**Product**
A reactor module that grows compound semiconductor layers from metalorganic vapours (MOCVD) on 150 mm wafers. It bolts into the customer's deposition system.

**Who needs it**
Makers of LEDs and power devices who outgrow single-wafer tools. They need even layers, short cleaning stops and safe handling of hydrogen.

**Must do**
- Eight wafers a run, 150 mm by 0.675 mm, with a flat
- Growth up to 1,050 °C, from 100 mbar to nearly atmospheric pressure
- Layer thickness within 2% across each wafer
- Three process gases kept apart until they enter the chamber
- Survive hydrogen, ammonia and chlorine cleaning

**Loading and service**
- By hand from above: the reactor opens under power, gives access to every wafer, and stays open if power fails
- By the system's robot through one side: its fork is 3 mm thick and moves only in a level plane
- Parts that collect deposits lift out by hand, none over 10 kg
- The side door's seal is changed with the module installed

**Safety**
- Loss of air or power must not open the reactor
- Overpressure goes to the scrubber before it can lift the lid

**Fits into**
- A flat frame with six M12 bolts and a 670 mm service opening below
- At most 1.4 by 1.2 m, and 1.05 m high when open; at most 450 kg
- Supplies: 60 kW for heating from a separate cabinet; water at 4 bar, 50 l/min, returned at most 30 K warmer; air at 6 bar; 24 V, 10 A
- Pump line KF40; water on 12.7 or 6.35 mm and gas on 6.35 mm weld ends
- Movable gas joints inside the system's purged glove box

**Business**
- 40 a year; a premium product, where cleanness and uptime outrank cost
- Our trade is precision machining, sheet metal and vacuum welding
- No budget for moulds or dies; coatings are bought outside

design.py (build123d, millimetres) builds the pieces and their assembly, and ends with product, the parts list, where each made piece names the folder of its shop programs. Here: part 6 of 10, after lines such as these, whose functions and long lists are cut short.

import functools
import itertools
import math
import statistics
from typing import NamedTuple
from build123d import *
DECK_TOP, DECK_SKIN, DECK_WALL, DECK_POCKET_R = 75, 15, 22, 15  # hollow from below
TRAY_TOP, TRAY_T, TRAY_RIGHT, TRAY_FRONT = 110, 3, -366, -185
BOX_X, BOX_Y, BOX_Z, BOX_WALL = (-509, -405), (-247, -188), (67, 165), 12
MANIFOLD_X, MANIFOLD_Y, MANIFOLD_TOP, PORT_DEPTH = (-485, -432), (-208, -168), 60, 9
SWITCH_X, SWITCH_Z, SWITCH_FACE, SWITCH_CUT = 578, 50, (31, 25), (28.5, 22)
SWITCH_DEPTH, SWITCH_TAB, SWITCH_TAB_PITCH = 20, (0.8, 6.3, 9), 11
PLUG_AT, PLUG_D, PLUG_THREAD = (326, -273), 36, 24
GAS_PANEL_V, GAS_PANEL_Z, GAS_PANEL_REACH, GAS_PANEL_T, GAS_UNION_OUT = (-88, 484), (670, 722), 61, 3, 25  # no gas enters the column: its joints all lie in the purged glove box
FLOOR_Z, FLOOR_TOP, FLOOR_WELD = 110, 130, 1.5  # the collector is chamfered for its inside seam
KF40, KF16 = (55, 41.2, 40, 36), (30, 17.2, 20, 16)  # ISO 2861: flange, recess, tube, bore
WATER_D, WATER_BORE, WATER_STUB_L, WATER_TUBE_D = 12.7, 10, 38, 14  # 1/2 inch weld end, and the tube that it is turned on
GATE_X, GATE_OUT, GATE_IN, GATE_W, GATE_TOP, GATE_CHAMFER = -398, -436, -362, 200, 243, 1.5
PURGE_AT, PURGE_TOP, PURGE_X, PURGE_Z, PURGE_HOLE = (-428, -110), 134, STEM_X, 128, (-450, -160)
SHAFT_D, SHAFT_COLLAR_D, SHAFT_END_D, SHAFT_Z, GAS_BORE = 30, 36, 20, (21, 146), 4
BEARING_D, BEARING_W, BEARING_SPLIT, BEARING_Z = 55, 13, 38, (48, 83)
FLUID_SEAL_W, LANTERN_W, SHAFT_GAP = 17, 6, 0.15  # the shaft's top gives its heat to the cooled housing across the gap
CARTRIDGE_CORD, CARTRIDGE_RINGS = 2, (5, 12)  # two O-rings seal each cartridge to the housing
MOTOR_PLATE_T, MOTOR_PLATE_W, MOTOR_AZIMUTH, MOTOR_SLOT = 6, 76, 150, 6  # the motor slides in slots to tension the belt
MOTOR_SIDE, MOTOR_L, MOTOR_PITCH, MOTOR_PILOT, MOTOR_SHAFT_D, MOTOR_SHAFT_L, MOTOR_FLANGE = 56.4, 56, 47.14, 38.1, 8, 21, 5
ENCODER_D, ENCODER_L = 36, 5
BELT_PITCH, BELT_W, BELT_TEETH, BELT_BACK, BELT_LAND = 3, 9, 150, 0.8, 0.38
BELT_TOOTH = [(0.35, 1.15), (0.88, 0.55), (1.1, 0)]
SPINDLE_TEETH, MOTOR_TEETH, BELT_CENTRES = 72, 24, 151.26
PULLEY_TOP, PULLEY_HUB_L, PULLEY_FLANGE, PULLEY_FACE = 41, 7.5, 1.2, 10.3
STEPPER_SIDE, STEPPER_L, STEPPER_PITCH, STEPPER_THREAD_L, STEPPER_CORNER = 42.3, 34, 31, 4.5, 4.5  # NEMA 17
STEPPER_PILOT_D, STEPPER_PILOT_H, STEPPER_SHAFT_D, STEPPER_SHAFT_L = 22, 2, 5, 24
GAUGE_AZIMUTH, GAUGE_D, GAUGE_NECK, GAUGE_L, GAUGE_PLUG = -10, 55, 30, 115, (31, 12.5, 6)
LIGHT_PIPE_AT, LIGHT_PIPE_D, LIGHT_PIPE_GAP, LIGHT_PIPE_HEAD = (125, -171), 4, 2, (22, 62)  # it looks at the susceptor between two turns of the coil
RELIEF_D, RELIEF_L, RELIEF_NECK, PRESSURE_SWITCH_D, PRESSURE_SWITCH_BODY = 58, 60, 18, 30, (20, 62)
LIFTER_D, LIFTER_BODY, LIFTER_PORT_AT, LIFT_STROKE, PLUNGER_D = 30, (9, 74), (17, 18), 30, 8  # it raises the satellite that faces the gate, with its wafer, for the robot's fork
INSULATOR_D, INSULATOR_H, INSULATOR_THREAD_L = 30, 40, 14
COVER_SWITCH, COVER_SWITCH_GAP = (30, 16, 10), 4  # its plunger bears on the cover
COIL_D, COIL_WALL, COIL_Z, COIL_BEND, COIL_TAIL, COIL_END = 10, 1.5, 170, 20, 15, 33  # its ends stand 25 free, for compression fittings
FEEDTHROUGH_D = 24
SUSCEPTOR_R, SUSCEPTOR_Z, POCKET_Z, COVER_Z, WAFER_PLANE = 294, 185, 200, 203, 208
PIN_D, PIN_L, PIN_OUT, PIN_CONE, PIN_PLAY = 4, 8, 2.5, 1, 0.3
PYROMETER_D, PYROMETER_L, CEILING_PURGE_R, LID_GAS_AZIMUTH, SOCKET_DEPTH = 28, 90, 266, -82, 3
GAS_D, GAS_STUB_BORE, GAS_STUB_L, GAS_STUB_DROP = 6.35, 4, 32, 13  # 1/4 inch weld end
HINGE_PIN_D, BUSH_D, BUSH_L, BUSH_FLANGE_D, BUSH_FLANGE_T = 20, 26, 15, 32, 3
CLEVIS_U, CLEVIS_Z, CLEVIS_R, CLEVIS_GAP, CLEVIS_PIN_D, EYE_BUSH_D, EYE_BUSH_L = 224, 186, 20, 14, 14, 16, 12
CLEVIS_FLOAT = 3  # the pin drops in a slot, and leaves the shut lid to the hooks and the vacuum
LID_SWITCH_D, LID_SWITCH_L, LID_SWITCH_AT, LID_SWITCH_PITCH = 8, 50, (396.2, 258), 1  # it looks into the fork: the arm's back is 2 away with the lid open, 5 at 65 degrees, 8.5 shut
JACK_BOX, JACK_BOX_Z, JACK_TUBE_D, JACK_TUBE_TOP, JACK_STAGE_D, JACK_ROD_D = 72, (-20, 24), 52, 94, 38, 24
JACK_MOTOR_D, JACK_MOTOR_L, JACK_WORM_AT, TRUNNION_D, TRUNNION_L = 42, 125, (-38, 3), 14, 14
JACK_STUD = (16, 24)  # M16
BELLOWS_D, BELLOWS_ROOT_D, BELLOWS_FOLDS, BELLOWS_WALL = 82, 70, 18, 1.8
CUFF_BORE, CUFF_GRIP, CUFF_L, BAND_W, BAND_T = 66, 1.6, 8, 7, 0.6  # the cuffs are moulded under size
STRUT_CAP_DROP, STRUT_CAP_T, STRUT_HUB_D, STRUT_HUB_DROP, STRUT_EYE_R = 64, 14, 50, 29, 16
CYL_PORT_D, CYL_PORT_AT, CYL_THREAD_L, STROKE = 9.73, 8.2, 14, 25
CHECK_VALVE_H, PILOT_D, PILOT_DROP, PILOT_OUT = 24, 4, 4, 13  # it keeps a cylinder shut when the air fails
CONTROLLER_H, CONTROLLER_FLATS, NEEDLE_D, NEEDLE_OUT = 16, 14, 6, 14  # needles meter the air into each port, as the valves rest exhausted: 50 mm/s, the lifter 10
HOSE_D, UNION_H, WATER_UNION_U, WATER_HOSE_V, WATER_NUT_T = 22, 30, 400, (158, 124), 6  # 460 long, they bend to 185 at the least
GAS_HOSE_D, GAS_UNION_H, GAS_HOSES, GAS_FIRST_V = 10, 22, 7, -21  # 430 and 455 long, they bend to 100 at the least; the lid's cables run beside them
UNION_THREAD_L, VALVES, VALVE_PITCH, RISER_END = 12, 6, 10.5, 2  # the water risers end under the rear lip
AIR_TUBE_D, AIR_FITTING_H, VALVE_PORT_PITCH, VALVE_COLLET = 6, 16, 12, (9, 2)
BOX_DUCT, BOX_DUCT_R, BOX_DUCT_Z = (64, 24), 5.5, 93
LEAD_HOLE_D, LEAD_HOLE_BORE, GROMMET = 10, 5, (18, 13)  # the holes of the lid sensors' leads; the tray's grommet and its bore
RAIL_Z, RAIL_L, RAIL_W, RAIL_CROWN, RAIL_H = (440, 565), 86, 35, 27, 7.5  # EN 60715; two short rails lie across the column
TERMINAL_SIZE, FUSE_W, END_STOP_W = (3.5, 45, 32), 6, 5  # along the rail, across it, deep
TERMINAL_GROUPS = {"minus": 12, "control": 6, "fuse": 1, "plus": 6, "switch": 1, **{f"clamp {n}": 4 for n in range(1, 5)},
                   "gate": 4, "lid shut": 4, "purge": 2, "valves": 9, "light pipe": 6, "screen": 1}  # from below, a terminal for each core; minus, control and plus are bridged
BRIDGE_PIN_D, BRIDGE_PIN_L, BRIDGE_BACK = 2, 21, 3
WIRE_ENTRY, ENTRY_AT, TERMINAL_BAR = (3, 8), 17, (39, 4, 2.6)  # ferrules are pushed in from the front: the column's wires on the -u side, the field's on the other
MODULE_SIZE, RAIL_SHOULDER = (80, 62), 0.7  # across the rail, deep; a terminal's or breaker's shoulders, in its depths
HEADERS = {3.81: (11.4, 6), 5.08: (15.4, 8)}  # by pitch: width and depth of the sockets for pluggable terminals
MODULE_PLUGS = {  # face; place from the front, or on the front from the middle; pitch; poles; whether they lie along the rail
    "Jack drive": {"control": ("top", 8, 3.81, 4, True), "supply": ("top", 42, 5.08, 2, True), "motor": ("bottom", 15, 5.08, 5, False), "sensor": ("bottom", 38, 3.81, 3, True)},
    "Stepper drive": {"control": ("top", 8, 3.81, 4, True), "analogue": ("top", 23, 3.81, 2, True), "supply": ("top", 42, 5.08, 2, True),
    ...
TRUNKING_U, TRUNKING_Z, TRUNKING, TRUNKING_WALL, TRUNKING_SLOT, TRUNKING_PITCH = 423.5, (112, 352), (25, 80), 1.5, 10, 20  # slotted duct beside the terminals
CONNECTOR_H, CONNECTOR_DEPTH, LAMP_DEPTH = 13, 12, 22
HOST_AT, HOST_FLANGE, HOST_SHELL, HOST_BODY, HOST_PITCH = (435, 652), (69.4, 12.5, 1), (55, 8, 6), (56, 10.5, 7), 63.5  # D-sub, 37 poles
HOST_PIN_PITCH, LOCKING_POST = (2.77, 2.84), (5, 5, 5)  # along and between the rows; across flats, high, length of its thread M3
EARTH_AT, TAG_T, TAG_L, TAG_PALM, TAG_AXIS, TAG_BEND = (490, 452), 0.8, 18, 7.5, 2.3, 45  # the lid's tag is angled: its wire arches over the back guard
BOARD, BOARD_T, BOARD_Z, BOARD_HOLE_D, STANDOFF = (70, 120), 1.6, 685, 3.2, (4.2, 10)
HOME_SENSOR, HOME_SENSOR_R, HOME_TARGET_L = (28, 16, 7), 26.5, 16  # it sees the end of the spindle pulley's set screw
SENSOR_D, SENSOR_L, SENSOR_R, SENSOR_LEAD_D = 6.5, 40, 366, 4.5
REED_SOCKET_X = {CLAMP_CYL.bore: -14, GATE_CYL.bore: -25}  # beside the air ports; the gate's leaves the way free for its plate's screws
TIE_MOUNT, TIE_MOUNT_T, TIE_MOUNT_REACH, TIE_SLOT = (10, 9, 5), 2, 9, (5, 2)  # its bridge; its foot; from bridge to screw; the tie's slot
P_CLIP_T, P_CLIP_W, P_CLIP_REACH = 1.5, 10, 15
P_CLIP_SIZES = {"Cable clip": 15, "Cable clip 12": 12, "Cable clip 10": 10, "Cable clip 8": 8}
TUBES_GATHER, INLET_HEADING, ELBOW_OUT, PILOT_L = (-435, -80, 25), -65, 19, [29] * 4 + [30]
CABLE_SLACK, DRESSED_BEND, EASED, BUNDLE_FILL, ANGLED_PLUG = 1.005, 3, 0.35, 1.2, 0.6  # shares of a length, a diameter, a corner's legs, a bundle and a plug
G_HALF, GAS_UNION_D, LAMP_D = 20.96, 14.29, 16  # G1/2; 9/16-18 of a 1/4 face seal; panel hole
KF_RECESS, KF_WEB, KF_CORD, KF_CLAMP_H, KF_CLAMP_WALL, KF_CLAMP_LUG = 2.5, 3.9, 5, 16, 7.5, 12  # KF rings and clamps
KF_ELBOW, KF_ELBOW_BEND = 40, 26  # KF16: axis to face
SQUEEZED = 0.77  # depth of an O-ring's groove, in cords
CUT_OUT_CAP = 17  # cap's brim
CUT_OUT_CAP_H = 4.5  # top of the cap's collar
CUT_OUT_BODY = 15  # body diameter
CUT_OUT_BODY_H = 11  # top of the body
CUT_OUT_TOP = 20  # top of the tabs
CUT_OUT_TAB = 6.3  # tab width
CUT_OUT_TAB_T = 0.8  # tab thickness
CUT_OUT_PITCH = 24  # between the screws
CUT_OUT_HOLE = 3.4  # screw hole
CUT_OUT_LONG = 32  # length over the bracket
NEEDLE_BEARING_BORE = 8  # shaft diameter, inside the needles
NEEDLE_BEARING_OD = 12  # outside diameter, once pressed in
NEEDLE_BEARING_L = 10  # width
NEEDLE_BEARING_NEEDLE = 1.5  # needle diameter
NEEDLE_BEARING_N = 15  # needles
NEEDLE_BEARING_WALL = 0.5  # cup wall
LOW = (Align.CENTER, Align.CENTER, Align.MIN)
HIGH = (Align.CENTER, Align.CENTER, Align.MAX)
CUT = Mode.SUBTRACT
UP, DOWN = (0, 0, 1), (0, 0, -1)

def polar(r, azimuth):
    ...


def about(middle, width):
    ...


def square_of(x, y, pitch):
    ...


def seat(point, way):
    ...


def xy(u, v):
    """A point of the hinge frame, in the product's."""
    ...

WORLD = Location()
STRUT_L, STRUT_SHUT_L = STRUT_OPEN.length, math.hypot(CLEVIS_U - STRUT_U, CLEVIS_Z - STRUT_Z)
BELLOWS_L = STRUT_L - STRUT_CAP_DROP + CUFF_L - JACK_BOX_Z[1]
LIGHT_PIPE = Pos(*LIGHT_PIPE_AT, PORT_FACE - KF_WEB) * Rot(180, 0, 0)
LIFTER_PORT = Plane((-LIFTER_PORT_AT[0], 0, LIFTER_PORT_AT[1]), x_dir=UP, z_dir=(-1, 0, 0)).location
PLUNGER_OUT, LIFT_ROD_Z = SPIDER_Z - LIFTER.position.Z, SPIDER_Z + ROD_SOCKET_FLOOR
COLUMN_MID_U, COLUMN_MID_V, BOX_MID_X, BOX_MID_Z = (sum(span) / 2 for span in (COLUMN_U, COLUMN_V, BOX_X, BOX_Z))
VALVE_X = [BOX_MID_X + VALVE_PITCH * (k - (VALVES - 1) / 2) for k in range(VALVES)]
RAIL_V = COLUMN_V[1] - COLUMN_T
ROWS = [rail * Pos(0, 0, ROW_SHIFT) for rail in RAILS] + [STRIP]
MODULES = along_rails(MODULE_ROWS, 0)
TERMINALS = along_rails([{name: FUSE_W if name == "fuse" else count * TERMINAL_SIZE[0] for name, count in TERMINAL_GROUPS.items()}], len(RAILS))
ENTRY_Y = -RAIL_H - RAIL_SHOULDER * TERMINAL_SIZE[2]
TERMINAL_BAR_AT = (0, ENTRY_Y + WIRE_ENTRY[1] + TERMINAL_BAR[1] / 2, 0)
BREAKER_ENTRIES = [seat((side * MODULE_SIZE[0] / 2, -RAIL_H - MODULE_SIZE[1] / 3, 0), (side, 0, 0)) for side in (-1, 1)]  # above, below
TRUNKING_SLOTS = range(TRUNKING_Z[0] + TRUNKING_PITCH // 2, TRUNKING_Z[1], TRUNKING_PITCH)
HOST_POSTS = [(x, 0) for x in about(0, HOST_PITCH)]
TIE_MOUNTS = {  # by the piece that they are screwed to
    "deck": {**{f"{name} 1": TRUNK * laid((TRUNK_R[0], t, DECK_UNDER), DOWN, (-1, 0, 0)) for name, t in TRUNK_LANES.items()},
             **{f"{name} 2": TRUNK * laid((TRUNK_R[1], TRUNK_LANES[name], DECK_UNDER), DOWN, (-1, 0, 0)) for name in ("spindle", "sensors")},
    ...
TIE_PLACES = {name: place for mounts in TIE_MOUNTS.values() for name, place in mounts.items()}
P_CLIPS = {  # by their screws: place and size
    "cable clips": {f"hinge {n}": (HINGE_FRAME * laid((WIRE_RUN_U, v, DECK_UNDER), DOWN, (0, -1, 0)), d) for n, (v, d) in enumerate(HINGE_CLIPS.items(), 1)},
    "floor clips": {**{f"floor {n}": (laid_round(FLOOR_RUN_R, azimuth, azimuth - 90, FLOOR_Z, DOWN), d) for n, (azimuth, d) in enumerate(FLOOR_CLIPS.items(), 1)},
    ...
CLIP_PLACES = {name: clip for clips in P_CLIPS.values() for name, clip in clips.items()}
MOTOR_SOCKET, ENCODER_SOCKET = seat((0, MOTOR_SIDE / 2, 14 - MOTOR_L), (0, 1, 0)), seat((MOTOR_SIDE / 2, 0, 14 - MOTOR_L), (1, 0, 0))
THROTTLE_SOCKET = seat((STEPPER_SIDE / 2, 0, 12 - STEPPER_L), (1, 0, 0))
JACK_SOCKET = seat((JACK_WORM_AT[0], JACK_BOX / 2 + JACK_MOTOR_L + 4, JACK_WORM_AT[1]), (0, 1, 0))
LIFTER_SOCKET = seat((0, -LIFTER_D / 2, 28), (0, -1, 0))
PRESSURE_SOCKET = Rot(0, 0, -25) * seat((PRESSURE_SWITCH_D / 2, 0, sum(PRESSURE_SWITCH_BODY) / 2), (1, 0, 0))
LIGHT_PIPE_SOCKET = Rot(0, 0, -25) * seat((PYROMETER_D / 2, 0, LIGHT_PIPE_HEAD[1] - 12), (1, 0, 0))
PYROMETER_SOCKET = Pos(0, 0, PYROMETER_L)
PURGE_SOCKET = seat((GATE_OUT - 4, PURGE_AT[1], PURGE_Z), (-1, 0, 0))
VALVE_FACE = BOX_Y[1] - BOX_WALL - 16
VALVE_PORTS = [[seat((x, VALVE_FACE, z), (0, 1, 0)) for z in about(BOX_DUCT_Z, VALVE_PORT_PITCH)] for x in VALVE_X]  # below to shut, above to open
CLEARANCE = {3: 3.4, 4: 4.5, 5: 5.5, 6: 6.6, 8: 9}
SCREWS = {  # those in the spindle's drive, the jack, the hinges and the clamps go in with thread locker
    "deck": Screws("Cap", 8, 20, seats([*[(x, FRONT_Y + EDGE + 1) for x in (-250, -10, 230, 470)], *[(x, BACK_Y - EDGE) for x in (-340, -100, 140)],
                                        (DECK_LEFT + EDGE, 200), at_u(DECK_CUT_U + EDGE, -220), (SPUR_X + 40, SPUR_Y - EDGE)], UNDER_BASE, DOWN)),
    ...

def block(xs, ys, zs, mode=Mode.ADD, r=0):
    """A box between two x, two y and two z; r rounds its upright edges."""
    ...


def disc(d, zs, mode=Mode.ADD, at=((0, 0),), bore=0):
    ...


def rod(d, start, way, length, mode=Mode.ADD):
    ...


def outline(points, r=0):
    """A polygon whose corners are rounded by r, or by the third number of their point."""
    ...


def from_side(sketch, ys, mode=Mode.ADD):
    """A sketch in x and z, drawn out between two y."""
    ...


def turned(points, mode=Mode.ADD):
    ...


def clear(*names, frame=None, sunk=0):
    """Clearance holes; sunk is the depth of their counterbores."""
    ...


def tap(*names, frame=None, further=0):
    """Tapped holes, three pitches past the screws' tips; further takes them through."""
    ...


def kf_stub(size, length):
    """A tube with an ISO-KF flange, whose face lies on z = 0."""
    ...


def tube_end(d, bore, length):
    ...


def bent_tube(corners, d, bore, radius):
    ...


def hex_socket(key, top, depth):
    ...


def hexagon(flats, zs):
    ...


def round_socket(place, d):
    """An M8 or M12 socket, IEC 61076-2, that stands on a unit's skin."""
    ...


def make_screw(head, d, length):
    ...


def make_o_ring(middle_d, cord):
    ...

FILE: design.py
def make_needle_bearing_cup():
    with BuildPart() as cup:
        Cylinder(NEEDLE_BEARING_OD / 2, NEEDLE_BEARING_L)
        fillet(cup.edges().filter_by(GeomType.CIRCLE), 0.8 * NEEDLE_BEARING_WALL)  # drawn and rolled over
        Cylinder(NEEDLE_BEARING_OD / 2 - NEEDLE_BEARING_WALL, NEEDLE_BEARING_L - 2 * NEEDLE_BEARING_WALL, mode=Mode.SUBTRACT)
        Cylinder(NEEDLE_BEARING_BORE / 2 + 0.2 * NEEDLE_BEARING_NEEDLE, NEEDLE_BEARING_L, mode=Mode.SUBTRACT)  # the lips keep the cage in
    return Pos(0, 0, NEEDLE_BEARING_L / 2) * cup.part


def make_needle_bearing_needles():
    middle, room = (NEEDLE_BEARING_BORE + NEEDLE_BEARING_NEEDLE) / 2, NEEDLE_BEARING_L - 2 * NEEDLE_BEARING_WALL
    with BuildPart() as needles:
        Cylinder(middle + 0.25 * NEEDLE_BEARING_NEEDLE, room - 0.2)  # the cage
        Cylinder(middle - 0.2 * NEEDLE_BEARING_NEEDLE, room, mode=Mode.SUBTRACT)
        with PolarLocations(middle, NEEDLE_BEARING_N):
            Cylinder(NEEDLE_BEARING_NEEDLE / 2 - 0.01, room - 0.4 * NEEDLE_BEARING_NEEDLE - 0.6)
    return Pos(0, 0, NEEDLE_BEARING_L / 2) * needles.part


def make_hinge_bush():
    with BuildPart() as bush:
        disc(BUSH_D, (BUSH_FLANGE_T - BUSH_L, 0), bore=HINGE_PIN_D)
        disc(BUSH_FLANGE_D, (0, BUSH_FLANGE_T), bore=HINGE_PIN_D)
    return bush.part


def make_eye_bush():
    return tube_end(EYE_BUSH_D, CLEVIS_PIN_D, EYE_BUSH_L)


def make_bearing_inner():
    return tube_end(BEARING_SPLIT, SHAFT_D, BEARING_W)


def make_bearing_outer():
    return tube_end(BEARING_D, BEARING_SPLIT + 0.1, BEARING_W)


def make_fluid_seal():
    with BuildPart() as seal:
        disc(BEARING_D, (0, FLUID_SEAL_W), bore=BEARING_D - 12)
        disc(BEARING_D, (1, FLUID_SEAL_W - 1), bore=SHAFT_D + 0.1)
        for z in CARTRIDGE_RINGS:
            disc(BEARING_D, about(z, 1.3 * CARTRIDGE_CORD), CUT, bore=BEARING_D - 2 * SQUEEZED * CARTRIDGE_CORD)
    return seal.part


def make_motor_case():
    with BuildPart() as case:
        block(about(0, MOTOR_SIDE), about(0, MOTOR_SIDE), (-MOTOR_L, 0), r=4)
        for x, y in square_of(0, 0, MOTOR_PITCH + 10):
            block(about(x, 20), about(y, 20), (-MOTOR_L, -MOTOR_FLANGE), CUT, r=5)
        disc(MOTOR_PILOT, (0, 1.6))
        disc(ENCODER_D, (-MOTOR_L - ENCODER_L, -MOTOR_L))
        disc(MOTOR_SHAFT_D + 0.2, (-20, 1.6), CUT)
        disc(5.1, (-MOTOR_FLANGE, 0), CUT, square_of(0, 0, MOTOR_PITCH))
        for place in (MOTOR_SOCKET, ENCODER_SOCKET):
            round_socket(place, 12)
    return case.part


def d_shaft(d, length):
    with BuildPart() as shaft:
        disc(d, (-19.8, length))
        block((d / 2 - 0.5, d), about(0, d), (length - 15, length), CUT)
    return shaft.part


def make_motor_shaft():
    return d_shaft(MOTOR_SHAFT_D, MOTOR_SHAFT_L)


def make_throttle_motor_case():
    with BuildPart() as case:
        block(about(0, STEPPER_SIDE), about(0, STEPPER_SIDE), (-STEPPER_L, 0))
        chamfer(case.edges().filter_by(Axis.Z), STEPPER_CORNER)
        disc(STEPPER_PILOT_D, (0, STEPPER_PILOT_H))
        disc(STEPPER_SHAFT_D + 0.2, (-20, STEPPER_PILOT_H), CUT)
        disc(3, (-STEPPER_THREAD_L, 0), CUT, square_of(0, 0, STEPPER_PITCH))
        round_socket(THROTTLE_SOCKET, 8)
    return case.part


def make_throttle_motor_shaft():
    return d_shaft(STEPPER_SHAFT_D, STEPPER_SHAFT_L)


def pitch_radius(teeth):
    return teeth * BELT_PITCH / (2 * math.pi)


def make_pulley(teeth, bore):
    r, low = pitch_radius(teeth) - BELT_LAND, PULLEY_HUB_L + PULLEY_FLANGE
    with BuildPart() as pulley:
        disc(2 * bore, (0, PULLEY_HUB_L))
        for z in (PULLEY_HUB_L, low + PULLEY_FACE):
            disc(2 * r + 4, (z, z + PULLEY_FLANGE))
        with BuildSketch(Plane.XY.offset(low)):
            Circle(r)
            with PolarLocations(r, teeth, 180 / teeth):
                SlotOverall(2.6, 2.1, mode=CUT)
        extrude(amount=PULLEY_FACE)
        disc(bore, (0, 2 * low + PULLEY_FACE), CUT)
        rod(4, (0, 0, PULLEY_HUB_L / 2), (1, 0, 0), bore, CUT)
    return pulley.part


def make_belt():
    r1, r2 = pitch_radius(SPINDLE_TEETH), pitch_radius(MOTOR_TEETH)
    lean = math.asin((r1 - r2) / BELT_CENTRES)
    run, wrap, length = BELT_CENTRES * math.cos(lean), r1 * (math.pi / 2 + lean), BELT_TEETH * BELT_PITCH

    def point(s, out):
        """The point s along the loop from behind the spindle, out from the pitch line."""
        if s > length / 2:
            x, y = point(length - s, out)
            return x, -y
        if s < wrap:
            return -(r1 + out) * math.cos(s / r1), (r1 + out) * math.sin(s / r1)
        if s < wrap + run:
            return (r1 + out) * math.sin(lean) + (s - wrap) * math.cos(lean), (r1 + out) * math.cos(lean) - (s - wrap) * math.sin(lean)
        return BELT_CENTRES + (r2 + out) * math.cos((length / 2 - s) / r2), (r2 + out) * math.sin((length / 2 - s) / r2)

    tooth = [(-s, depth) for s, depth in BELT_TOOTH[::-1]] + BELT_TOOTH
    with BuildPart() as belt:
        with BuildLine() as back:
            a, b, c, d = (point(s, BELT_BACK) for s in (wrap, wrap + run, length - wrap - run, length - wrap))
            Line(a, b)
            ThreePointArc(b, point(length / 2, BELT_BACK), c)
            Line(c, d)
            ThreePointArc(d, point(0, BELT_BACK), a)
        teeth = Wire.make_polygon([point((k + 0.5) * BELT_PITCH + s, -BELT_LAND - depth) for k in range(BELT_TEETH) for s, depth in tooth])
        extrude(Face(back.wire(), [teeth]), amount=BELT_W, dir=UP)
    return belt.part


def reed_socket(size):
    return seat((REED_SOCKET_X[size.bore], 0.3 - size.side / 2, size.length / 2), (0, -1, 0))


def make_cylinder_body(size):
    cap, length = 2 * CYL_PORT_AT, size.length
    with BuildPart() as body:
        for zs, side in (((0, cap), size.side), ((cap, length - cap), size.side - 0.6), ((length - cap, length), size.side)):
            block(about(0, side), about(0, side), zs, r=size.side / 10)
        for d, zs in ((0.85 * size.screw, (0, length)), (size.screw, (0, CYL_THREAD_L)), (size.screw, (length - CYL_THREAD_L, length))):
            disc(d, zs, CUT, square_of(0, 0, size.pitch))
        for z in (CYL_PORT_AT, length - CYL_PORT_AT):  # ports G1/8
            rod(CYL_PORT_D, (0, -size.side / 2, z), (0, 1, 0), 7.5, CUT)
        disc(size.rod + 0.2, (cap, length), CUT)
        round_socket(reed_socket(size), 8)
    return body.part


def make_cylinder_rod(size):
    top = size.length + size.rod_out
    with BuildPart() as piston_rod:
        disc(size.rod, (2 * CYL_PORT_AT + 0.5, top))
        disc(size.stud, (top - CYL_THREAD_L, top), CUT)
    return piston_rod.part


def make_lifter_case():
    with BuildPart() as case:
        add(kf_stub(KF16, LIFTER_BODY[0]))
        disc(LIFTER_D, LIFTER_BODY)
        with Locations(LIFTER_PORT):  # G1/8
            Cylinder(CONTROLLER_FLATS / 2, PORT_DEPTH, align=HIGH)
            Cylinder(CYL_PORT_D / 2, 7.5, align=HIGH, mode=CUT)
        disc(PLUNGER_D + 0.1, (0, LIFTER_BODY[1] - 4), CUT)
        round_socket(LIFTER_SOCKET, 8)
    return case.part


def make_lifter_plunger():
    with BuildPart() as plunger:
        disc(PLUNGER_D, (-PLUNGER_OUT, LIFTER_BODY[1] - 4.5))
        disc(SCREWS["spider"].d, (-PLUNGER_OUT, SCREWS["spider"].length - PLUNGER_OUT), CUT)
    return plunger.part


def make_relief_valve():
    with BuildPart() as valve:
        for face in (WORLD, seat((0, 0, RELIEF_L), DOWN)):
            add(face * kf_stub(KF40, RELIEF_NECK))
        disc(RELIEF_D, (RELIEF_NECK, RELIEF_L - RELIEF_NECK))
    return valve.part


def make_pressure_switch():
    with BuildPart() as switch:
        add(kf_stub(KF16, PRESSURE_SWITCH_BODY[0]))
        disc(PRESSURE_SWITCH_D, PRESSURE_SWITCH_BODY)
        round_socket(PRESSURE_SOCKET, 12)
    return switch.part


def make_cover_switch():
    wide, deep, high = COVER_SWITCH
    with BuildPart() as switch:
        block(about(0, wide), (COVER_SWITCH_GAP, COVER_SWITCH_GAP + deep), (0, high), r=1)
        rod(5, (-2, 2.5, high - 3), (1, 0, 0), 4)  # roller
        clear("cover switch")
    return switch.part


def make_jack_case():
    with BuildPart() as case:
        block(about(0, JACK_BOX), about(0, JACK_BOX), JACK_BOX_Z, r=6)
        disc(JACK_TUBE_D, (0, JACK_TUBE_TOP))
        disc(CUFF_BORE, (0, JACK_BOX_Z[1] + CUFF_L))
        rod(JACK_MOTOR_D, (JACK_WORM_AT[0], -JACK_BOX / 2 + 4, JACK_WORM_AT[1]), (0, 1, 0), JACK_BOX + JACK_MOTOR_L)
        rod(TRUNNION_D - 0.05, (0, -JACK_BOX / 2 - TRUNNION_L, 0), (0, 1, 0), JACK_BOX + 2 * TRUNNION_L)
        disc(JACK_STAGE_D + 0.2, (JACK_BOX_Z[0] + 1, JACK_TUBE_TOP), CUT)
        round_socket(JACK_SOCKET, 12)
    return case.part


def make_jack_stage():
    """Drawn as with the lid shut, like the rod."""
    with BuildPart() as stage:
        disc(JACK_STAGE_D, (JACK_BOX_Z[0] + 1 + CLEVIS_FLOAT, JACK_TUBE_TOP + 1), bore=JACK_ROD_D + 0.2)
    return stage.part


def make_jack_rod():
    top = STRUT_SHUT_L - STRUT_CAP_DROP
    with BuildPart() as jack_rod:
        disc(JACK_ROD_D, (JACK_BOX_Z[0] + 1 + CLEVIS_FLOAT, top))
        disc(JACK_STUD[0], (top, top + JACK_STUD[1]))
    return jack_rod.part


def make_strut_bellows():
    pitch = (BELLOWS_L - 2 * CUFF_L) / BELLOWS_FOLDS
    with BuildPart() as bellows:
        with BuildSketch(Plane.XZ):
            with BuildLine():
                for root, crest in ((BELLOWS_ROOT_D / 2, BELLOWS_D / 2), (CUFF_BORE / 2, BELLOWS_D / 2 - BELLOWS_WALL)):
                    for z in (CUFF_L + k * pitch for k in range(BELLOWS_FOLDS)):
                        ThreePointArc((root, z), (crest, z + pitch / 2), (root, z + pitch))
                for end, fold in ((0, CUFF_L), (BELLOWS_L, BELLOWS_L - CUFF_L)):
                    Polyline((CUFF_BORE / 2, fold), (CUFF_BORE / 2, end), (BELLOWS_ROOT_D / 2, end), (BELLOWS_ROOT_D / 2, fold))
            make_face()
        revolve(axis=Axis.Z)
        for z in (0, BELLOWS_L - CUFF_L + 1):
            disc(CUFF_BORE + 1, (z, z + CUFF_L - 1), bore=CUFF_BORE - CUFF_GRIP)
    return bellows.part


def make_bellows_band():
    with BuildPart() as band:
        disc(BELLOWS_ROOT_D + 2 * BAND_T, about(0, BAND_W), bore=BELLOWS_ROOT_D)
        block((BELLOWS_ROOT_D / 2, BELLOWS_ROOT_D / 2 + 3.5), about(0, 8), about(0, BAND_W))  # ear
    return band.part


def make_lid_switch():
    return tube_end(LID_SWITCH_D, 0, LID_SWITCH_L)


def make_valve_terminal():
    back = BOX_Y[1] - BOX_WALL
    with BuildPart() as terminal:
        block(about(BOX_MID_X, VALVES * VALVE_PITCH + 1), (VALVE_FACE, back), about(BOX_MID_Z + 10, 40))
        for x in VALVE_X:
            block(about(x, VALVE_PITCH - 0.5), (back - 42, VALVE_FACE), about(BOX_MID_Z, 68))
        with Locations(*[port for pair in VALVE_PORTS for port in pair]):  # push-in ports
            Cylinder(VALVE_COLLET[0] / 2, VALVE_COLLET[1], align=LOW)
            Cylinder(AIR_TUBE_D / 2, 2 * PORT_DEPTH, mode=CUT)
        rod(AIR_TUBE_D, (BOX_MID_X, VALVE_FACE - 1, BOX_DUCT_Z), (0, 1, 0), VALVE_COLLET[1] + 1)  # its cable's sleeve
        tap("valve terminal")
    return terminal.part


def make_purge_valve():
    with BuildPart() as valve:
        block((GATE_OUT - 4, GATE_X + 8), (-GATE_W / 2 - 20, -GATE_W / 2), (TRAY_TOP + 2, PURGE_TOP), r=2)
        disc(CYL_PORT_D, (PURGE_TOP - 8, PURGE_TOP), CUT, [PURGE_AT])
        clear("purge valve")
        round_socket(PURGE_SOCKET, 8)
    return valve.part


def fitting(thread, depth, flats, neck, height, bore):
    """A screw-in fitting whose hexagon stands on z = 0."""
    with BuildPart() as body:
        disc(thread, (-depth, 0))
        hexagon(flats, (0, height / 2))
        disc(neck, (0, height))
        disc(bore, (-depth, height), CUT)
    return body.part


def make_air_fitting():
    return fitting(CYL_PORT_D, 6, 13, 12, AIR_FITTING_H, AIR_TUBE_D)


def make_pilot_fitting(height):
    """A push-in fitting with a branch for the pilot tube, toward +x."""
    with BuildPart() as body:
        add(fitting(CYL_PORT_D, 6, 13, 12, height, AIR_TUBE_D))
        rod(PILOT_D + 3, (AIR_TUBE_D / 2 + 1, 0, height - PILOT_DROP), (1, 0, 0), PILOT_OUT - AIR_TUBE_D / 2 - 1)
        rod(PILOT_D, (0, 0, height - PILOT_DROP), (1, 0, 0), PILOT_OUT, CUT)
    return body.part

def needle(z, azimuth):
    rod(NEEDLE_D, (*polar(NEEDLE_OUT, azimuth), z), (*polar(-1, azimuth), 0), NEEDLE_OUT - CYL_PORT_D / 2 - 0.5)


def make_check_valve():
    with BuildPart() as valve:
        add(make_pilot_fitting(CHECK_VALVE_H))
        needle(CHECK_VALVE_H / 4, 90)
    return valve.part


def make_speed_controller():
    with BuildPart() as controller:
        add(fitting(CYL_PORT_D, 6, CONTROLLER_FLATS, CONTROLLER_FLATS - 0.5, CONTROLLER_H, GAS_STUB_BORE))
        for side in (-1, 1):
            needle(CONTROLLER_H / 4, 45 * side)
        disc(CYL_PORT_D, (CONTROLLER_H - 7, CONTROLLER_H), CUT)
    return controller.part


def make_nitrogen_inlet():
    """Its free end is welded to the system's line."""
    with BuildPart() as inlet:
        add(fitting(CYL_PORT_D, 6, 13, GAS_D, AIR_FITTING_H, GAS_STUB_BORE))
        disc(GAS_D, (AIR_FITTING_H, GAS_STUB_L), bore=GAS_STUB_BORE)
    return inlet.part


def make_elbow_fitting():
    with BuildPart() as elbow:
        add(fitting(CYL_PORT_D, 6, 13, 11, AIR_FITTING_H / 2, GAS_STUB_BORE))
        disc(11, (AIR_FITTING_H / 2, AIR_FITTING_H + 6))
        rod(10.5, (0, 0, AIR_FITTING_H), (-1, 0, 0), ELBOW_OUT)
        rod(AIR_TUBE_D, (0, 0, AIR_FITTING_H), (-1, 0, 0), ELBOW_OUT, CUT)
        disc(GAS_STUB_BORE, (0, AIR_FITTING_H), CUT)
    return elbow.part


def make_water_union():
    with BuildPart() as union:
        add(fitting(G_HALF, DECK_SKIN, 27, HOSE_D, UNION_H, WATER_BORE))
        disc(WATER_D, (-DECK_SKIN, SOCKET_DEPTH - DECK_SKIN), CUT)
    return union.part


def make_gas_union():
    with BuildPart() as union:
        add(fitting(GAS_UNION_D, UNION_THREAD_L, 19, GAS_UNION_D, GAS_UNION_H, GAS_STUB_BORE))
        disc(GAS_D, (-UNION_THREAD_L, SOCKET_DEPTH - UNION_THREAD_L), CUT)
    return union.part


def make_lid_union():
    """Its hexagon lies under the gas bracket, which lifts off it once the nut is undone."""
    with BuildPart() as union:
        disc(GAS_UNION_D, (-UNION_THREAD_L, GAS_UNION_H))
        hexagon(19, (-GAS_PANEL_T - 5, -GAS_PANEL_T))
        disc(GAS_STUB_BORE, (-UNION_THREAD_L, GAS_UNION_H), CUT)
        disc(GAS_D, (-UNION_THREAD_L, SOCKET_DEPTH - UNION_THREAD_L), CUT)
    return union.part


def make_union_nut():
    with BuildPart() as nut:
        hexagon(19, (-GAS_PANEL_T - 5, -GAS_PANEL_T))
        disc(GAS_UNION_D, (-GAS_PANEL_T - 5, 0), CUT)
    return nut.part


def make_feedthrough():
    with BuildPart() as feedthrough:
        disc(FEEDTHROUGH_D, (FLOOR_Z - 36, FLOOR_TOP), bore=COIL_D)
        disc(FEEDTHROUGH_D + 10, (FLOOR_Z - 5, FLOOR_Z), bore=COIL_D)
    return feedthrough.part


def make_centring_ring(size):
    _, recess, _, bore = size
    with BuildPart() as ring:
        disc(recess - 0.2, about(0, KF_WEB + 4), bore=bore)
        disc(recess + 0.8, about(0, KF_WEB), bore=bore)
    return ring.part


def make_centring_seal(size):
    return make_o_ring(size[1] + 0.8 + KF_CORD, KF_CORD)


def make_kf_clamp_half(size, side):
    flange, _, tube, _ = (d / 2 for d in size)
    rim, bore, reach, zs = flange + 1, tube + 1, flange + KF_CLAMP_WALL + KF_CLAMP_LUG, about(0, KF_CLAMP_H)
    half = [KF_WEB / 2 + 3.02 + (flange - r) * math.tan(math.radians(15)) for r in (bore, rim)]
    with BuildPart() as clamp:
        disc(2 * (flange + KF_CLAMP_WALL), zs)
        block((-reach, reach), about(0, 16), zs, r=4)  # hinge and lugs
        if side < 0:
            rod(10, (reach - 6, 0, 0), (0, -1, 0), 20)
            block(about(reach - 6, 3), (-24, -14), about(0, 26))  # wing nut
        disc(2 * bore, zs, CUT)
        turned([(bore, -half[0]), (rim, -half[1]), (rim, half[1]), (bore, half[0])], CUT)
        block((-reach, reach), sorted((0, -side * reach)), zs, CUT)
    return clamp.part


def make_gauge_elbow():
    """Its two axes meet in the origin."""
    neck = KF_ELBOW - 8
    with BuildPart() as elbow:
        add(bent_tube([(0, 0, neck), (0, 0, 0), (neck, 0, 0)], *KF16[2:], KF_ELBOW_BEND))
        for face in (seat((0, 0, KF_ELBOW), DOWN), seat((KF_ELBOW, 0, 0), (-1, 0, 0))):
            add(face * kf_stub(KF16, KF_ELBOW - neck))
    return elbow.part


def make_gauge_port():
    with BuildPart() as port:
        add(kf_stub(KF16, GAUGE_NECK))
        disc(KF16[2], (GAUGE_NECK - 2, GAUGE_NECK))
    return port.part


def make_gauge_head():
    wide, thick, high = GAUGE_PLUG
    with BuildPart() as head:
        disc(GAUGE_D, (GAUGE_NECK, GAUGE_L - high))
        block(about(0, wide), about(0, thick), (GAUGE_L - high, GAUGE_L))
        block(about(0, wide - 6), about(0, 8), (GAUGE_L - high, GAUGE_L), CUT)
    return head.part


def make_light_pipe():
    with BuildPart() as probe:
        add(kf_stub(KF16, LIGHT_PIPE_HEAD[0]))
        disc(PYROMETER_D, LIGHT_PIPE_HEAD)
        round_socket(LIGHT_PIPE_SOCKET, 12)
        disc(LIGHT_PIPE_D, (LIGHT_PIPE.position.Z - SUSCEPTOR_Z + LIGHT_PIPE_GAP, LIGHT_PIPE_HEAD[0]))
    return probe.part


def make_insulator():
    with BuildPart() as post:
        disc(INSULATOR_D, (0, INSULATOR_H))
        chamfer(post.edges().filter_by(GeomType.CIRCLE), 1)
        for end in (0, INSULATOR_H):
            disc(8, about(end, 2 * INSULATOR_THREAD_L), CUT)
    return post.part


def make_pyrometer():
    with BuildPart() as head:
        add(kf_stub(KF16, 30))
        disc(PYROMETER_D, (30, PYROMETER_L))
        round_socket(PYROMETER_SOCKET, 12)
    return head.part


def make_cut_out_body():
    with BuildPart() as body:
        with Locations((0, 0, 0.6)):
            Cylinder(CUT_OUT_BODY / 2 - 0.5, CUT_OUT_BODY_H - 0.6, align=(Align.CENTER, Align.CENTER, Align.MIN))
        with Locations((0, 0, CUT_OUT_CAP_H)):
            Cylinder(CUT_OUT_BODY / 2, CUT_OUT_BODY_H - CUT_OUT_CAP_H, align=(Align.CENTER, Align.CENTER, Align.MIN))
        fillet(body.edges().group_by(Axis.Z)[-1], 0.4)
        with Locations((0, 0, CUT_OUT_BODY_H)):
            Box(1.6, CUT_OUT_BODY - 2, 3, align=(Align.CENTER, Align.CENTER, Align.CENTER))  # the rib between the tabs
    return body.part


def make_cut_out_cap():
    with BuildPart() as cap:
        Cylinder(CUT_OUT_CAP / 2, 1.5, align=(Align.CENTER, Align.CENTER, Align.MIN))
        fillet(cap.edges().group_by(Axis.Z)[0], 0.5)
        Cylinder(CUT_OUT_BODY / 2 - 0.1, CUT_OUT_CAP_H, align=(Align.CENTER, Align.CENTER, Align.MIN))  # the collar, crimped on the body
        with Locations((0, 0, 0.6)):
            Cylinder(CUT_OUT_BODY / 2 - 0.5, CUT_OUT_CAP_H, align=(Align.CENTER, Align.CENTER, Align.MIN), mode=Mode.SUBTRACT)
    return cap.part


def make_cut_out_bracket():
    a, b, c = CUT_OUT_CAP / 2 + 0.1, CUT_OUT_CAP / 2 + 0.3, CUT_OUT_LONG / 2
    with BuildPart() as bracket:
        with BuildSketch(Plane.XZ):  # seen from the side: the ring lies on the brim, the ears step down to the surface
            with BuildLine():
                Polyline((-c, 0.1), (-b, 0.1), (-a, 1.5), (a, 1.5), (b, 0.1), (c, 0.1), (c, 0.7), (b + 0.45, 0.7), (a + 0.45, 2.1), (-a - 0.45, 2.1), (-b - 0.45, 0.7), (-c, 0.7), close=True)
            make_face()
        extrude(amount=15, both=True)
        with BuildSketch():
            with BuildSketch(mode=Mode.PRIVATE) as rounds:
                Circle(CUT_OUT_CAP / 2 + 1.6)
                with Locations((-CUT_OUT_PITCH / 2, 0), (CUT_OUT_PITCH / 2, 0)):
                    Circle((CUT_OUT_LONG - CUT_OUT_PITCH) / 2)
            make_hull(rounds.sketch.edges())
            Circle(CUT_OUT_BODY / 2 + 0.1, mode=Mode.SUBTRACT)
            with Locations((-CUT_OUT_PITCH / 2, 0), (CUT_OUT_PITCH / 2, 0)):
                Circle(CUT_OUT_HOLE / 2, mode=Mode.SUBTRACT)
        extrude(amount=5, mode=Mode.INTERSECT)
    return bracket.part


def make_cut_out_tabs():
    with BuildPart() as tabs:
        for s in (-1, 1):
            with Locations((s * 3.9, 0, CUT_OUT_BODY_H + CUT_OUT_TAB_T / 2)):
                Box(5, CUT_OUT_TAB, CUT_OUT_TAB_T)
            with Locations((s * 3.4, 0, CUT_OUT_BODY_H)):
                Cylinder(1.5, 1.5, align=(Align.CENTER, Align.CENTER, Align.MIN))  # rivet
            with Locations((s * (6.4 - CUT_OUT_TAB_T / 2), 0, CUT_OUT_BODY_H)):
                Box(CUT_OUT_TAB_T, CUT_OUT_TAB, CUT_OUT_TOP - CUT_OUT_BODY_H, align=(Align.CENTER, Align.CENTER, Align.MIN))
            with Locations(Location((s * 6, 0, CUT_OUT_TOP - 4), (0, 90, 0))):
                Cylinder(0.9, 3, mode=Mode.SUBTRACT)  # the receptacle snaps in this hole
        chamfer(tabs.edges().group_by(Axis.Z)[-1].filter_by(Axis.X), 1)
    return tabs.part


def make_deck_plug():
    with BuildPart() as plug:
        disc(PLUG_THREAD, (-11, 0))
        disc(PLUG_D, (0, 4))
        chamfer(plug.edges().sort_by(Axis.Z)[-1], 1)
        hex_socket(12, 4, 7)
    return plug.part


def make_rocker_switch():
    with BuildPart() as switch:
        block(*[about(0, side + 0.08) for side in SWITCH_CUT], (-SWITCH_DEPTH, 0), r=2)
        with Locations((0, 0, -SWITCH_DEPTH)), GridLocations(SWITCH_TAB_PITCH, SWITCH_TAB_PITCH, 2, 2):
            Box(*SWITCH_TAB, align=HIGH)
        block(about(0, SWITCH_FACE[0]), about(0, SWITCH_FACE[1]), (0, 2), r=1)
        from_side(outline([(-11, 2), (11, 2), (11, 5), (0, 3), (-11, 2.5)]), about(0, 17))
    return switch.part


def make_pilot_lamp():
    with BuildPart() as lamp:
        disc(LAMP_D, (-LAMP_DEPTH, 0))
        disc(LAMP_D + 7, (0, 14))
        fillet(lamp.edges().sort_by(Axis.Z)[-1], 6)
    return lamp.part


def make_panel_nut():
    with BuildPart() as nut:
        hexagon(19, (-3, 0))
        disc(LAMP_D, (-3, 0), CUT)
    return nut.part


def make_connector():
    with BuildPart() as socket:
        add(fitting(LAMP_D, CONNECTOR_DEPTH, 19, 15, CONNECTOR_H, 12))
        disc(12, (-CONNECTOR_DEPTH, CONNECTOR_H - 1))  # insert
    return socket.part


def make_host_socket():
    with BuildPart() as socket:
        for (long, wide, _), zs in ((HOST_FLANGE, (0, HOST_FLANGE[2])), (HOST_SHELL, (0, HOST_FLANGE[2] + HOST_SHELL[2])), (HOST_BODY, (-HOST_BODY[2], 0))):
            block(about(0, long), about(0, wide), zs, r=2)
        disc(CLEARANCE[3], (0, HOST_FLANGE[2]), CUT, HOST_POSTS)
    return socket.part


def make_locking_post():
    flats, high, long = LOCKING_POST
    with BuildPart() as post:
        hexagon(flats, (0, high))
        disc(3, (-long, 0))
        disc(2.8, (1, high), CUT)  # 4-40, for the hood's screw
    return post.part


def make_lid_sensor():
    return tube_end(SENSOR_D, 0, SENSOR_L)


def make_home_sensor():
    top = BEARING_Z[0] - MOTOR_PLATE_T
    with BuildPart() as sensor:
        block((HOME_SENSOR_R, HOME_SENSOR_R + HOME_SENSOR[0]), about(0, HOME_SENSOR[1]), (top - HOME_SENSOR[2], top), r=1)
        clear("home sensor")
    return sensor.part


def make_cable_bush(hole, bore, length):
    with BuildPart() as bush:
        disc(hole + 0.08, (-length, 0), bore=bore)
        disc(hole + 4, (0, 1.5), bore=bore)
    return bush.part


def make_edge_grommet(size, r, wall, lining):
    """It lines an opening in the valve box or the deck."""
    with BuildPart() as grommet:
        with BuildSketch() as opening:
            RectangleRounded(*size, r)
        extrude(offset(opening.sketch, 0.04, mode=Mode.PRIVATE), -wall)
        extrude(offset(opening.sketch, 2, mode=Mode.PRIVATE), 1.5)
        extrude(offset(opening.sketch, -lining, mode=Mode.PRIVATE), wall, both=True, mode=CUT)
    return grommet.part


def make_grommet():
    hole, bore = GROMMET
    with BuildPart() as grommet:
        disc(hole + 3, (-TRAY_T - 2, 2), bore=bore)
        fillet(grommet.edges().filter_by(GeomType.CIRCLE), 1)
        disc(hole + 3, (-TRAY_T, 0), CUT, bore=hole)
    return grommet.part


def make_p_clip(d):
    middle = (0, -P_CLIP_W / 2, d / 2 + P_CLIP_T)
    with BuildPart() as clip:
        rod(d + 2 * P_CLIP_T, middle, (0, 1, 0), P_CLIP_W)
        block((0, P_CLIP_REACH + 6), about(0, P_CLIP_W), (0, 2 * P_CLIP_T))
        rod(d, middle, (0, 1, 0), P_CLIP_W, CUT)
        clear("cable clips")
    return clip.part


def make_tie_mount():
    wide, long, high = TIE_MOUNT
    with BuildPart() as mount:
        block(about(0, wide), (-TIE_MOUNT_REACH - wide / 2, long / 2), (0, TIE_MOUNT_T), r=1)
        block(about(0, wide), about(0, long), (0, high), r=1)
        block(about(0, wide), about(0, TIE_SLOT[0]), about(high / 2, TIE_SLOT[1]), CUT)
        clear("deck ties")
    return mount.part


def tag_barrel(bend):
    return Pos(0, TAG_PALM) * Rot(bend, 0, 0) * Pos(0, -TAG_PALM)


def make_ring_terminal(bend=0):
    """Its barrel points along +y, or is bent up from there."""
    with BuildPart() as tag:
        disc(9, (0, TAG_T))
        block(about(0, 4), (0, TAG_PALM), (0, TAG_T))
        with BuildPart(mode=Mode.PRIVATE) as barrel:
            block(about(0, 4), (TAG_PALM, TAG_L), (0, TAG_T))
            rod(4.4, (0, TAG_L / 2, TAG_AXIS), (0, 1, 0), TAG_L / 2)
            rod(3, (0, TAG_L / 2, TAG_AXIS), (0, 1, 0), TAG_L / 2, CUT)
        add(tag_barrel(bend) * barrel.part)
        disc(5.3, (0, TAG_T), CUT)
    return tag.part


def make_standoff():
    return tube_end(STANDOFF[0], 3, STANDOFF[1])


def make_rail(length, fixing):
    """Like what it carries, it is drawn along z, from the wall toward -y."""
    zs = about(0, length)
    with BuildPart() as rail:
        block(about(0, RAIL_CROWN), (-RAIL_H, 0), zs)
        block(about(0, RAIL_W), (-RAIL_H, 1 - RAIL_H), zs)
        block(about(0, RAIL_CROWN - 2), (-RAIL_H, -1), zs, CUT)
        clear(fixing)
    return rail.part


def on_rail(length, across, deep, shoulder=RAIL_SHOULDER):
    zs = about(0, length)
    with BuildPart() as device:
        block(about(0, across), (-RAIL_H - shoulder * deep, -2), zs)
        block(about(0, 0.55 * across), (-RAIL_H - deep, -2), zs)
        block(about(0, RAIL_W - 1), (-RAIL_H, 0), zs, CUT)
        block(about(0, RAIL_W + 0.2), (-RAIL_H, 1.1 - RAIL_H), zs, CUT)
    return device.part


def terminal_housing(width):
    with BuildPart() as housing:
        add(on_rail(width, *TERMINAL_SIZE[1:]))
        for side in (-1, 1):
            rod(WIRE_ENTRY[0], (side * ENTRY_AT, ENTRY_Y, 0), (0, 1, 0), WIRE_ENTRY[1], CUT)
    return housing.part


def make_terminal():
    with BuildPart() as terminal:
        add(terminal_housing(TERMINAL_SIZE[0]))
        with Locations(TERMINAL_BAR_AT):
            Box(*TERMINAL_BAR, mode=CUT)
        rod(BRIDGE_PIN_D + PIN_PLAY, (0, -RAIL_H - TERMINAL_SIZE[2], 0), (0, 1, 0), BRIDGE_PIN_L, CUT)
    return terminal.part


def make_terminal_bar():
    with BuildPart() as bar:
        with Locations(TERMINAL_BAR_AT):
            Box(*TERMINAL_BAR)
        rod(BRIDGE_PIN_D, (0, ENTRY_Y, 0), (0, 1, 0), TERMINAL_SIZE[2], CUT)
    return bar.part


def make_terminal_bridge(poles):
    width, front = TERMINAL_SIZE[0], -RAIL_H - TERMINAL_SIZE[2]
    with BuildPart() as bridge:
        block(about(0, BRIDGE_BACK), (front - BRIDGE_BACK, front), about(0, poles * width - 1))
        for k in range(poles):
            rod(BRIDGE_PIN_D + 0.01, (0, front, (k - (poles - 1) / 2) * width), (0, 1, 0), BRIDGE_PIN_L)
    return bridge.part


def make_fuse_terminal():
    front = -RAIL_H - TERMINAL_SIZE[2]
    with BuildPart() as terminal:
        add(terminal_housing(FUSE_W))
        block(about(0, 24), (front - 20, front + 2), about(0, FUSE_W - 0.4), r=2)  # the lever that carries the fuse
    return terminal.part


def make_trunking():
    (wide, deep), wall = TRUNKING, TRUNKING_WALL
    with BuildPart() as duct:
        block(about(TRUNKING_U, wide), (RAIL_V - deep + wall, RAIL_V), TRUNKING_Z)
        block(about(TRUNKING_U, wide - 2 * wall), (RAIL_V - deep + 2 * wall, RAIL_V - wall), TRUNKING_Z, CUT)
        block(about(TRUNKING_U, wide - 3 * wall), (RAIL_V - deep, RAIL_V - wall), TRUNKING_Z, CUT)  # the fingers end in beads
        with Locations(*[(TRUNKING_U, RAIL_V - deep / 2 - 10, z) for z in TRUNKING_SLOTS]):
            Box(wide, deep, TRUNKING_SLOT, mode=CUT)
        clear("trunking")
    return duct.part


def make_trunking_cover():
    (wide, deep), wall = TRUNKING, TRUNKING_WALL
    front = RAIL_V - deep
    with BuildPart() as cover:
        for k, width in enumerate((wide, wide - 3 * wall, wide - 3 * wall + 1)):  # face, legs, barbs
            block(about(TRUNKING_U, width), (front + k * wall, front + (k + 1) * wall), TRUNKING_Z)
        block(about(TRUNKING_U, wide - 3 * wall - 2), (front + wall, RAIL_V), TRUNKING_Z, CUT)
    return cover.part


def make_end_stop():
    return on_rail(END_STOP_W, RAIL_W + 4, 28)


def make_breaker():
    with BuildPart() as breaker:
        add(on_rail(MODULES["Breaker"][2], *MODULE_SIZE))
        with Locations(*BREAKER_ENTRIES):
            Box(6, 6, WIRE_ENTRY[1], align=HIGH, mode=CUT)
    return breaker.part


def header(module, plug):
    """The mouth of a module's socket, in the module's frame: the poles lie along x."""
    face, at, _, _, along_rail = MODULE_PLUGS[module][plug]
    front, side = -RAIL_H - MODULE_SIZE[1], -1 if face == "top" else 1
    if face == "front":
        return Plane((-at[0], front, at[1]), x_dir=(-1, 0, 0), z_dir=(0, -1, 0)).location
    return Plane((side * MODULE_SIZE[0] / 2, front + at, 0), x_dir=UP if along_rail else (0, 1, 0), z_dir=(side, 0, 0)).location


def make_rail_module(name):
    with BuildPart() as module:
        add(on_rail(MODULES[name][2], *MODULE_SIZE, shoulder=1))
        for plug, (_, _, pitch, poles, _) in MODULE_PLUGS[name].items():
            with Locations(header(name, plug)):
                Box(poles * pitch + 1, *HEADERS[pitch], align=HIGH, mode=CUT)
    return module.part


# ---- The assembly
def copies(part, places):
    return [place * part for place in places]


def standing(points, z=0):
    return [Pos(*point, z) for point in points]


def screw_copies(*size):
    return copies(make_screw(*size), [frame * place for each in SCREWS.values() if each[:3] == size for frame in each.frames for place in each.seats])


def screws(name, frame=None):
    """The names of a set's copies, or of those in one of its frames."""
    this, earlier = SCREWS[name], list(SCREWS.values())[:list(SCREWS).index(name)]
    first = sum(len(each.seats) * len(each.frames) for each in earlier if each.piece == this.piece)
    frames = range(len(this.frames)) if frame is None else [frame]
    return [f"{this.piece}-{first + k * len(this.seats) + n + 1}" for k in frames for n in range(len(this.seats))]


def numbered(piece, last, first=1):
    return [f"{piece}-{n}" for n in range(first, last + 1)]


def on_its_rail(name):
    rail, along, _ = (TERMINALS | MODULES)[name]
    return ROWS[rail] * Pos(0, 0, along)


def terminal_place(group, n):
    """The n-th terminal of a group; n may go on into the next."""
    return on_its_rail(group) * Pos(0, 0, (n - (TERMINAL_GROUPS[group] + 1) / 2) * TERMINAL_SIZE[0])


def p_clips(piece):
    return copies(make_p_clip(P_CLIP_SIZES[piece]), [place for place, d in CLIP_PLACES.values() if d == P_CLIP_SIZES[piece]])


def holder(name):
    """The copy of the mount or clip at a named place."""
    if name in TIE_PLACES:
        return f"Tie mount-{list(TIE_PLACES).index(name) + 1}"
    size = CLIP_PLACES[name][1]
    piece = next(piece for piece, d in P_CLIP_SIZES.items() if d == size)
    return f"{piece}-{[each for each, (_, d) in CLIP_PLACES.items() if d == size].index(name) + 1}"


def point_in(frame, *point):
    return list((frame * Pos(*point)).position)


def way_in(frame, *way):
    return list((frame * Pos(*way)).position - frame.position)


def put(names, way=UP, travel=60):
    return {"put": [names] if isinstance(names, str) else names, "from": list(way), "travel": travel}


def drive_in(name, frame=0):
    this = SCREWS[name]
    return put(screws(name, frame), way_in(this.frames[frame] * this.seats[0], *UP), this.length + 10)


def drive_each(name, *aside, frame=0):
    """A step for each screw of a set that lies under something; aside gives, in the set's frame, the ways by which they come to their holes in turn."""
    this = SCREWS[name]
    first = way_in(this.frames[frame] * this.seats[0], 0, 0, this.length + 5)
    return [{"put": [copy], "path": [first, way_in(this.frames[frame], *aside[k % len(aside)])]} for k, copy in enumerate(screws(name, frame))]


def fit_holders(name, travel=20):
    """The steps that put the clips or mounts of a set of screws, and drive these."""
    way = way_in(SCREWS[name].frames[0], *UP)
    return [put([holder(each) for each in P_CLIPS.get(name) or TIE_MOUNTS[name.removesuffix(" ties")]], way, travel), put(screws(name), way, travel)]


def made(material, finish, *names):
    return {name: {"folder": name.lower().replace(" ", "_"), "material": material, "finish": finish} for name in names}


def bought(name, material, finish, grams, **more):
    return {"bought": name, "material": material, "finish": finish, "grams": grams, **more}


def thread(male, d, pitch, start, end):
    return {"male": male, "d": d, "pitch": pitch, "from": list(start), "to": list(end)}


# ---- Harnesses
def uvz(u, v, z):
    return Vector(*xy(u, v), z)


def spot(frame, *point):
    return (frame * Pos(*point)).position


def swept_length(points, first, last):
    """Of a cable that bends smoothly through the points; first and last are the lines along which it is held at its ends."""
    chords = [b - a for a, b in itertools.pairwise(points)]
    first, last = (way if way.dot(chord) >= 0 else -way for way, chord in ((first, chords[0]), (last, chords[-1])))
    ways = [first, *[(a / a.length ** 2 + b / b.length ** 2).normalized() for a, b in itertools.pairwise(chords)], last]
    handles = [chord.length / 3 / math.cos(math.radians(chord.get_angle(a) + chord.get_angle(b)) / 4) ** 2 for chord, a, b in zip(chords, ways, ways[1:])]
    return CABLE_SLACK * sum(Bezier(a, a + out * handle, b - into * handle, b).length for a, b, out, into, handle in zip(points, points[1:], ways, ways[1:], handles))


def dressed_length(points, r):
    """Of wires that are bent by hand at each point."""
    chords = [b - a for a, b in itertools.pairwise(points)]
    turns = [math.radians(a.get_angle(b)) for a, b in itertools.pairwise(chords)]
    return sum(chord.length for chord in chords) - r * sum(2 * math.tan(turn / 2) - turn for turn in turns)
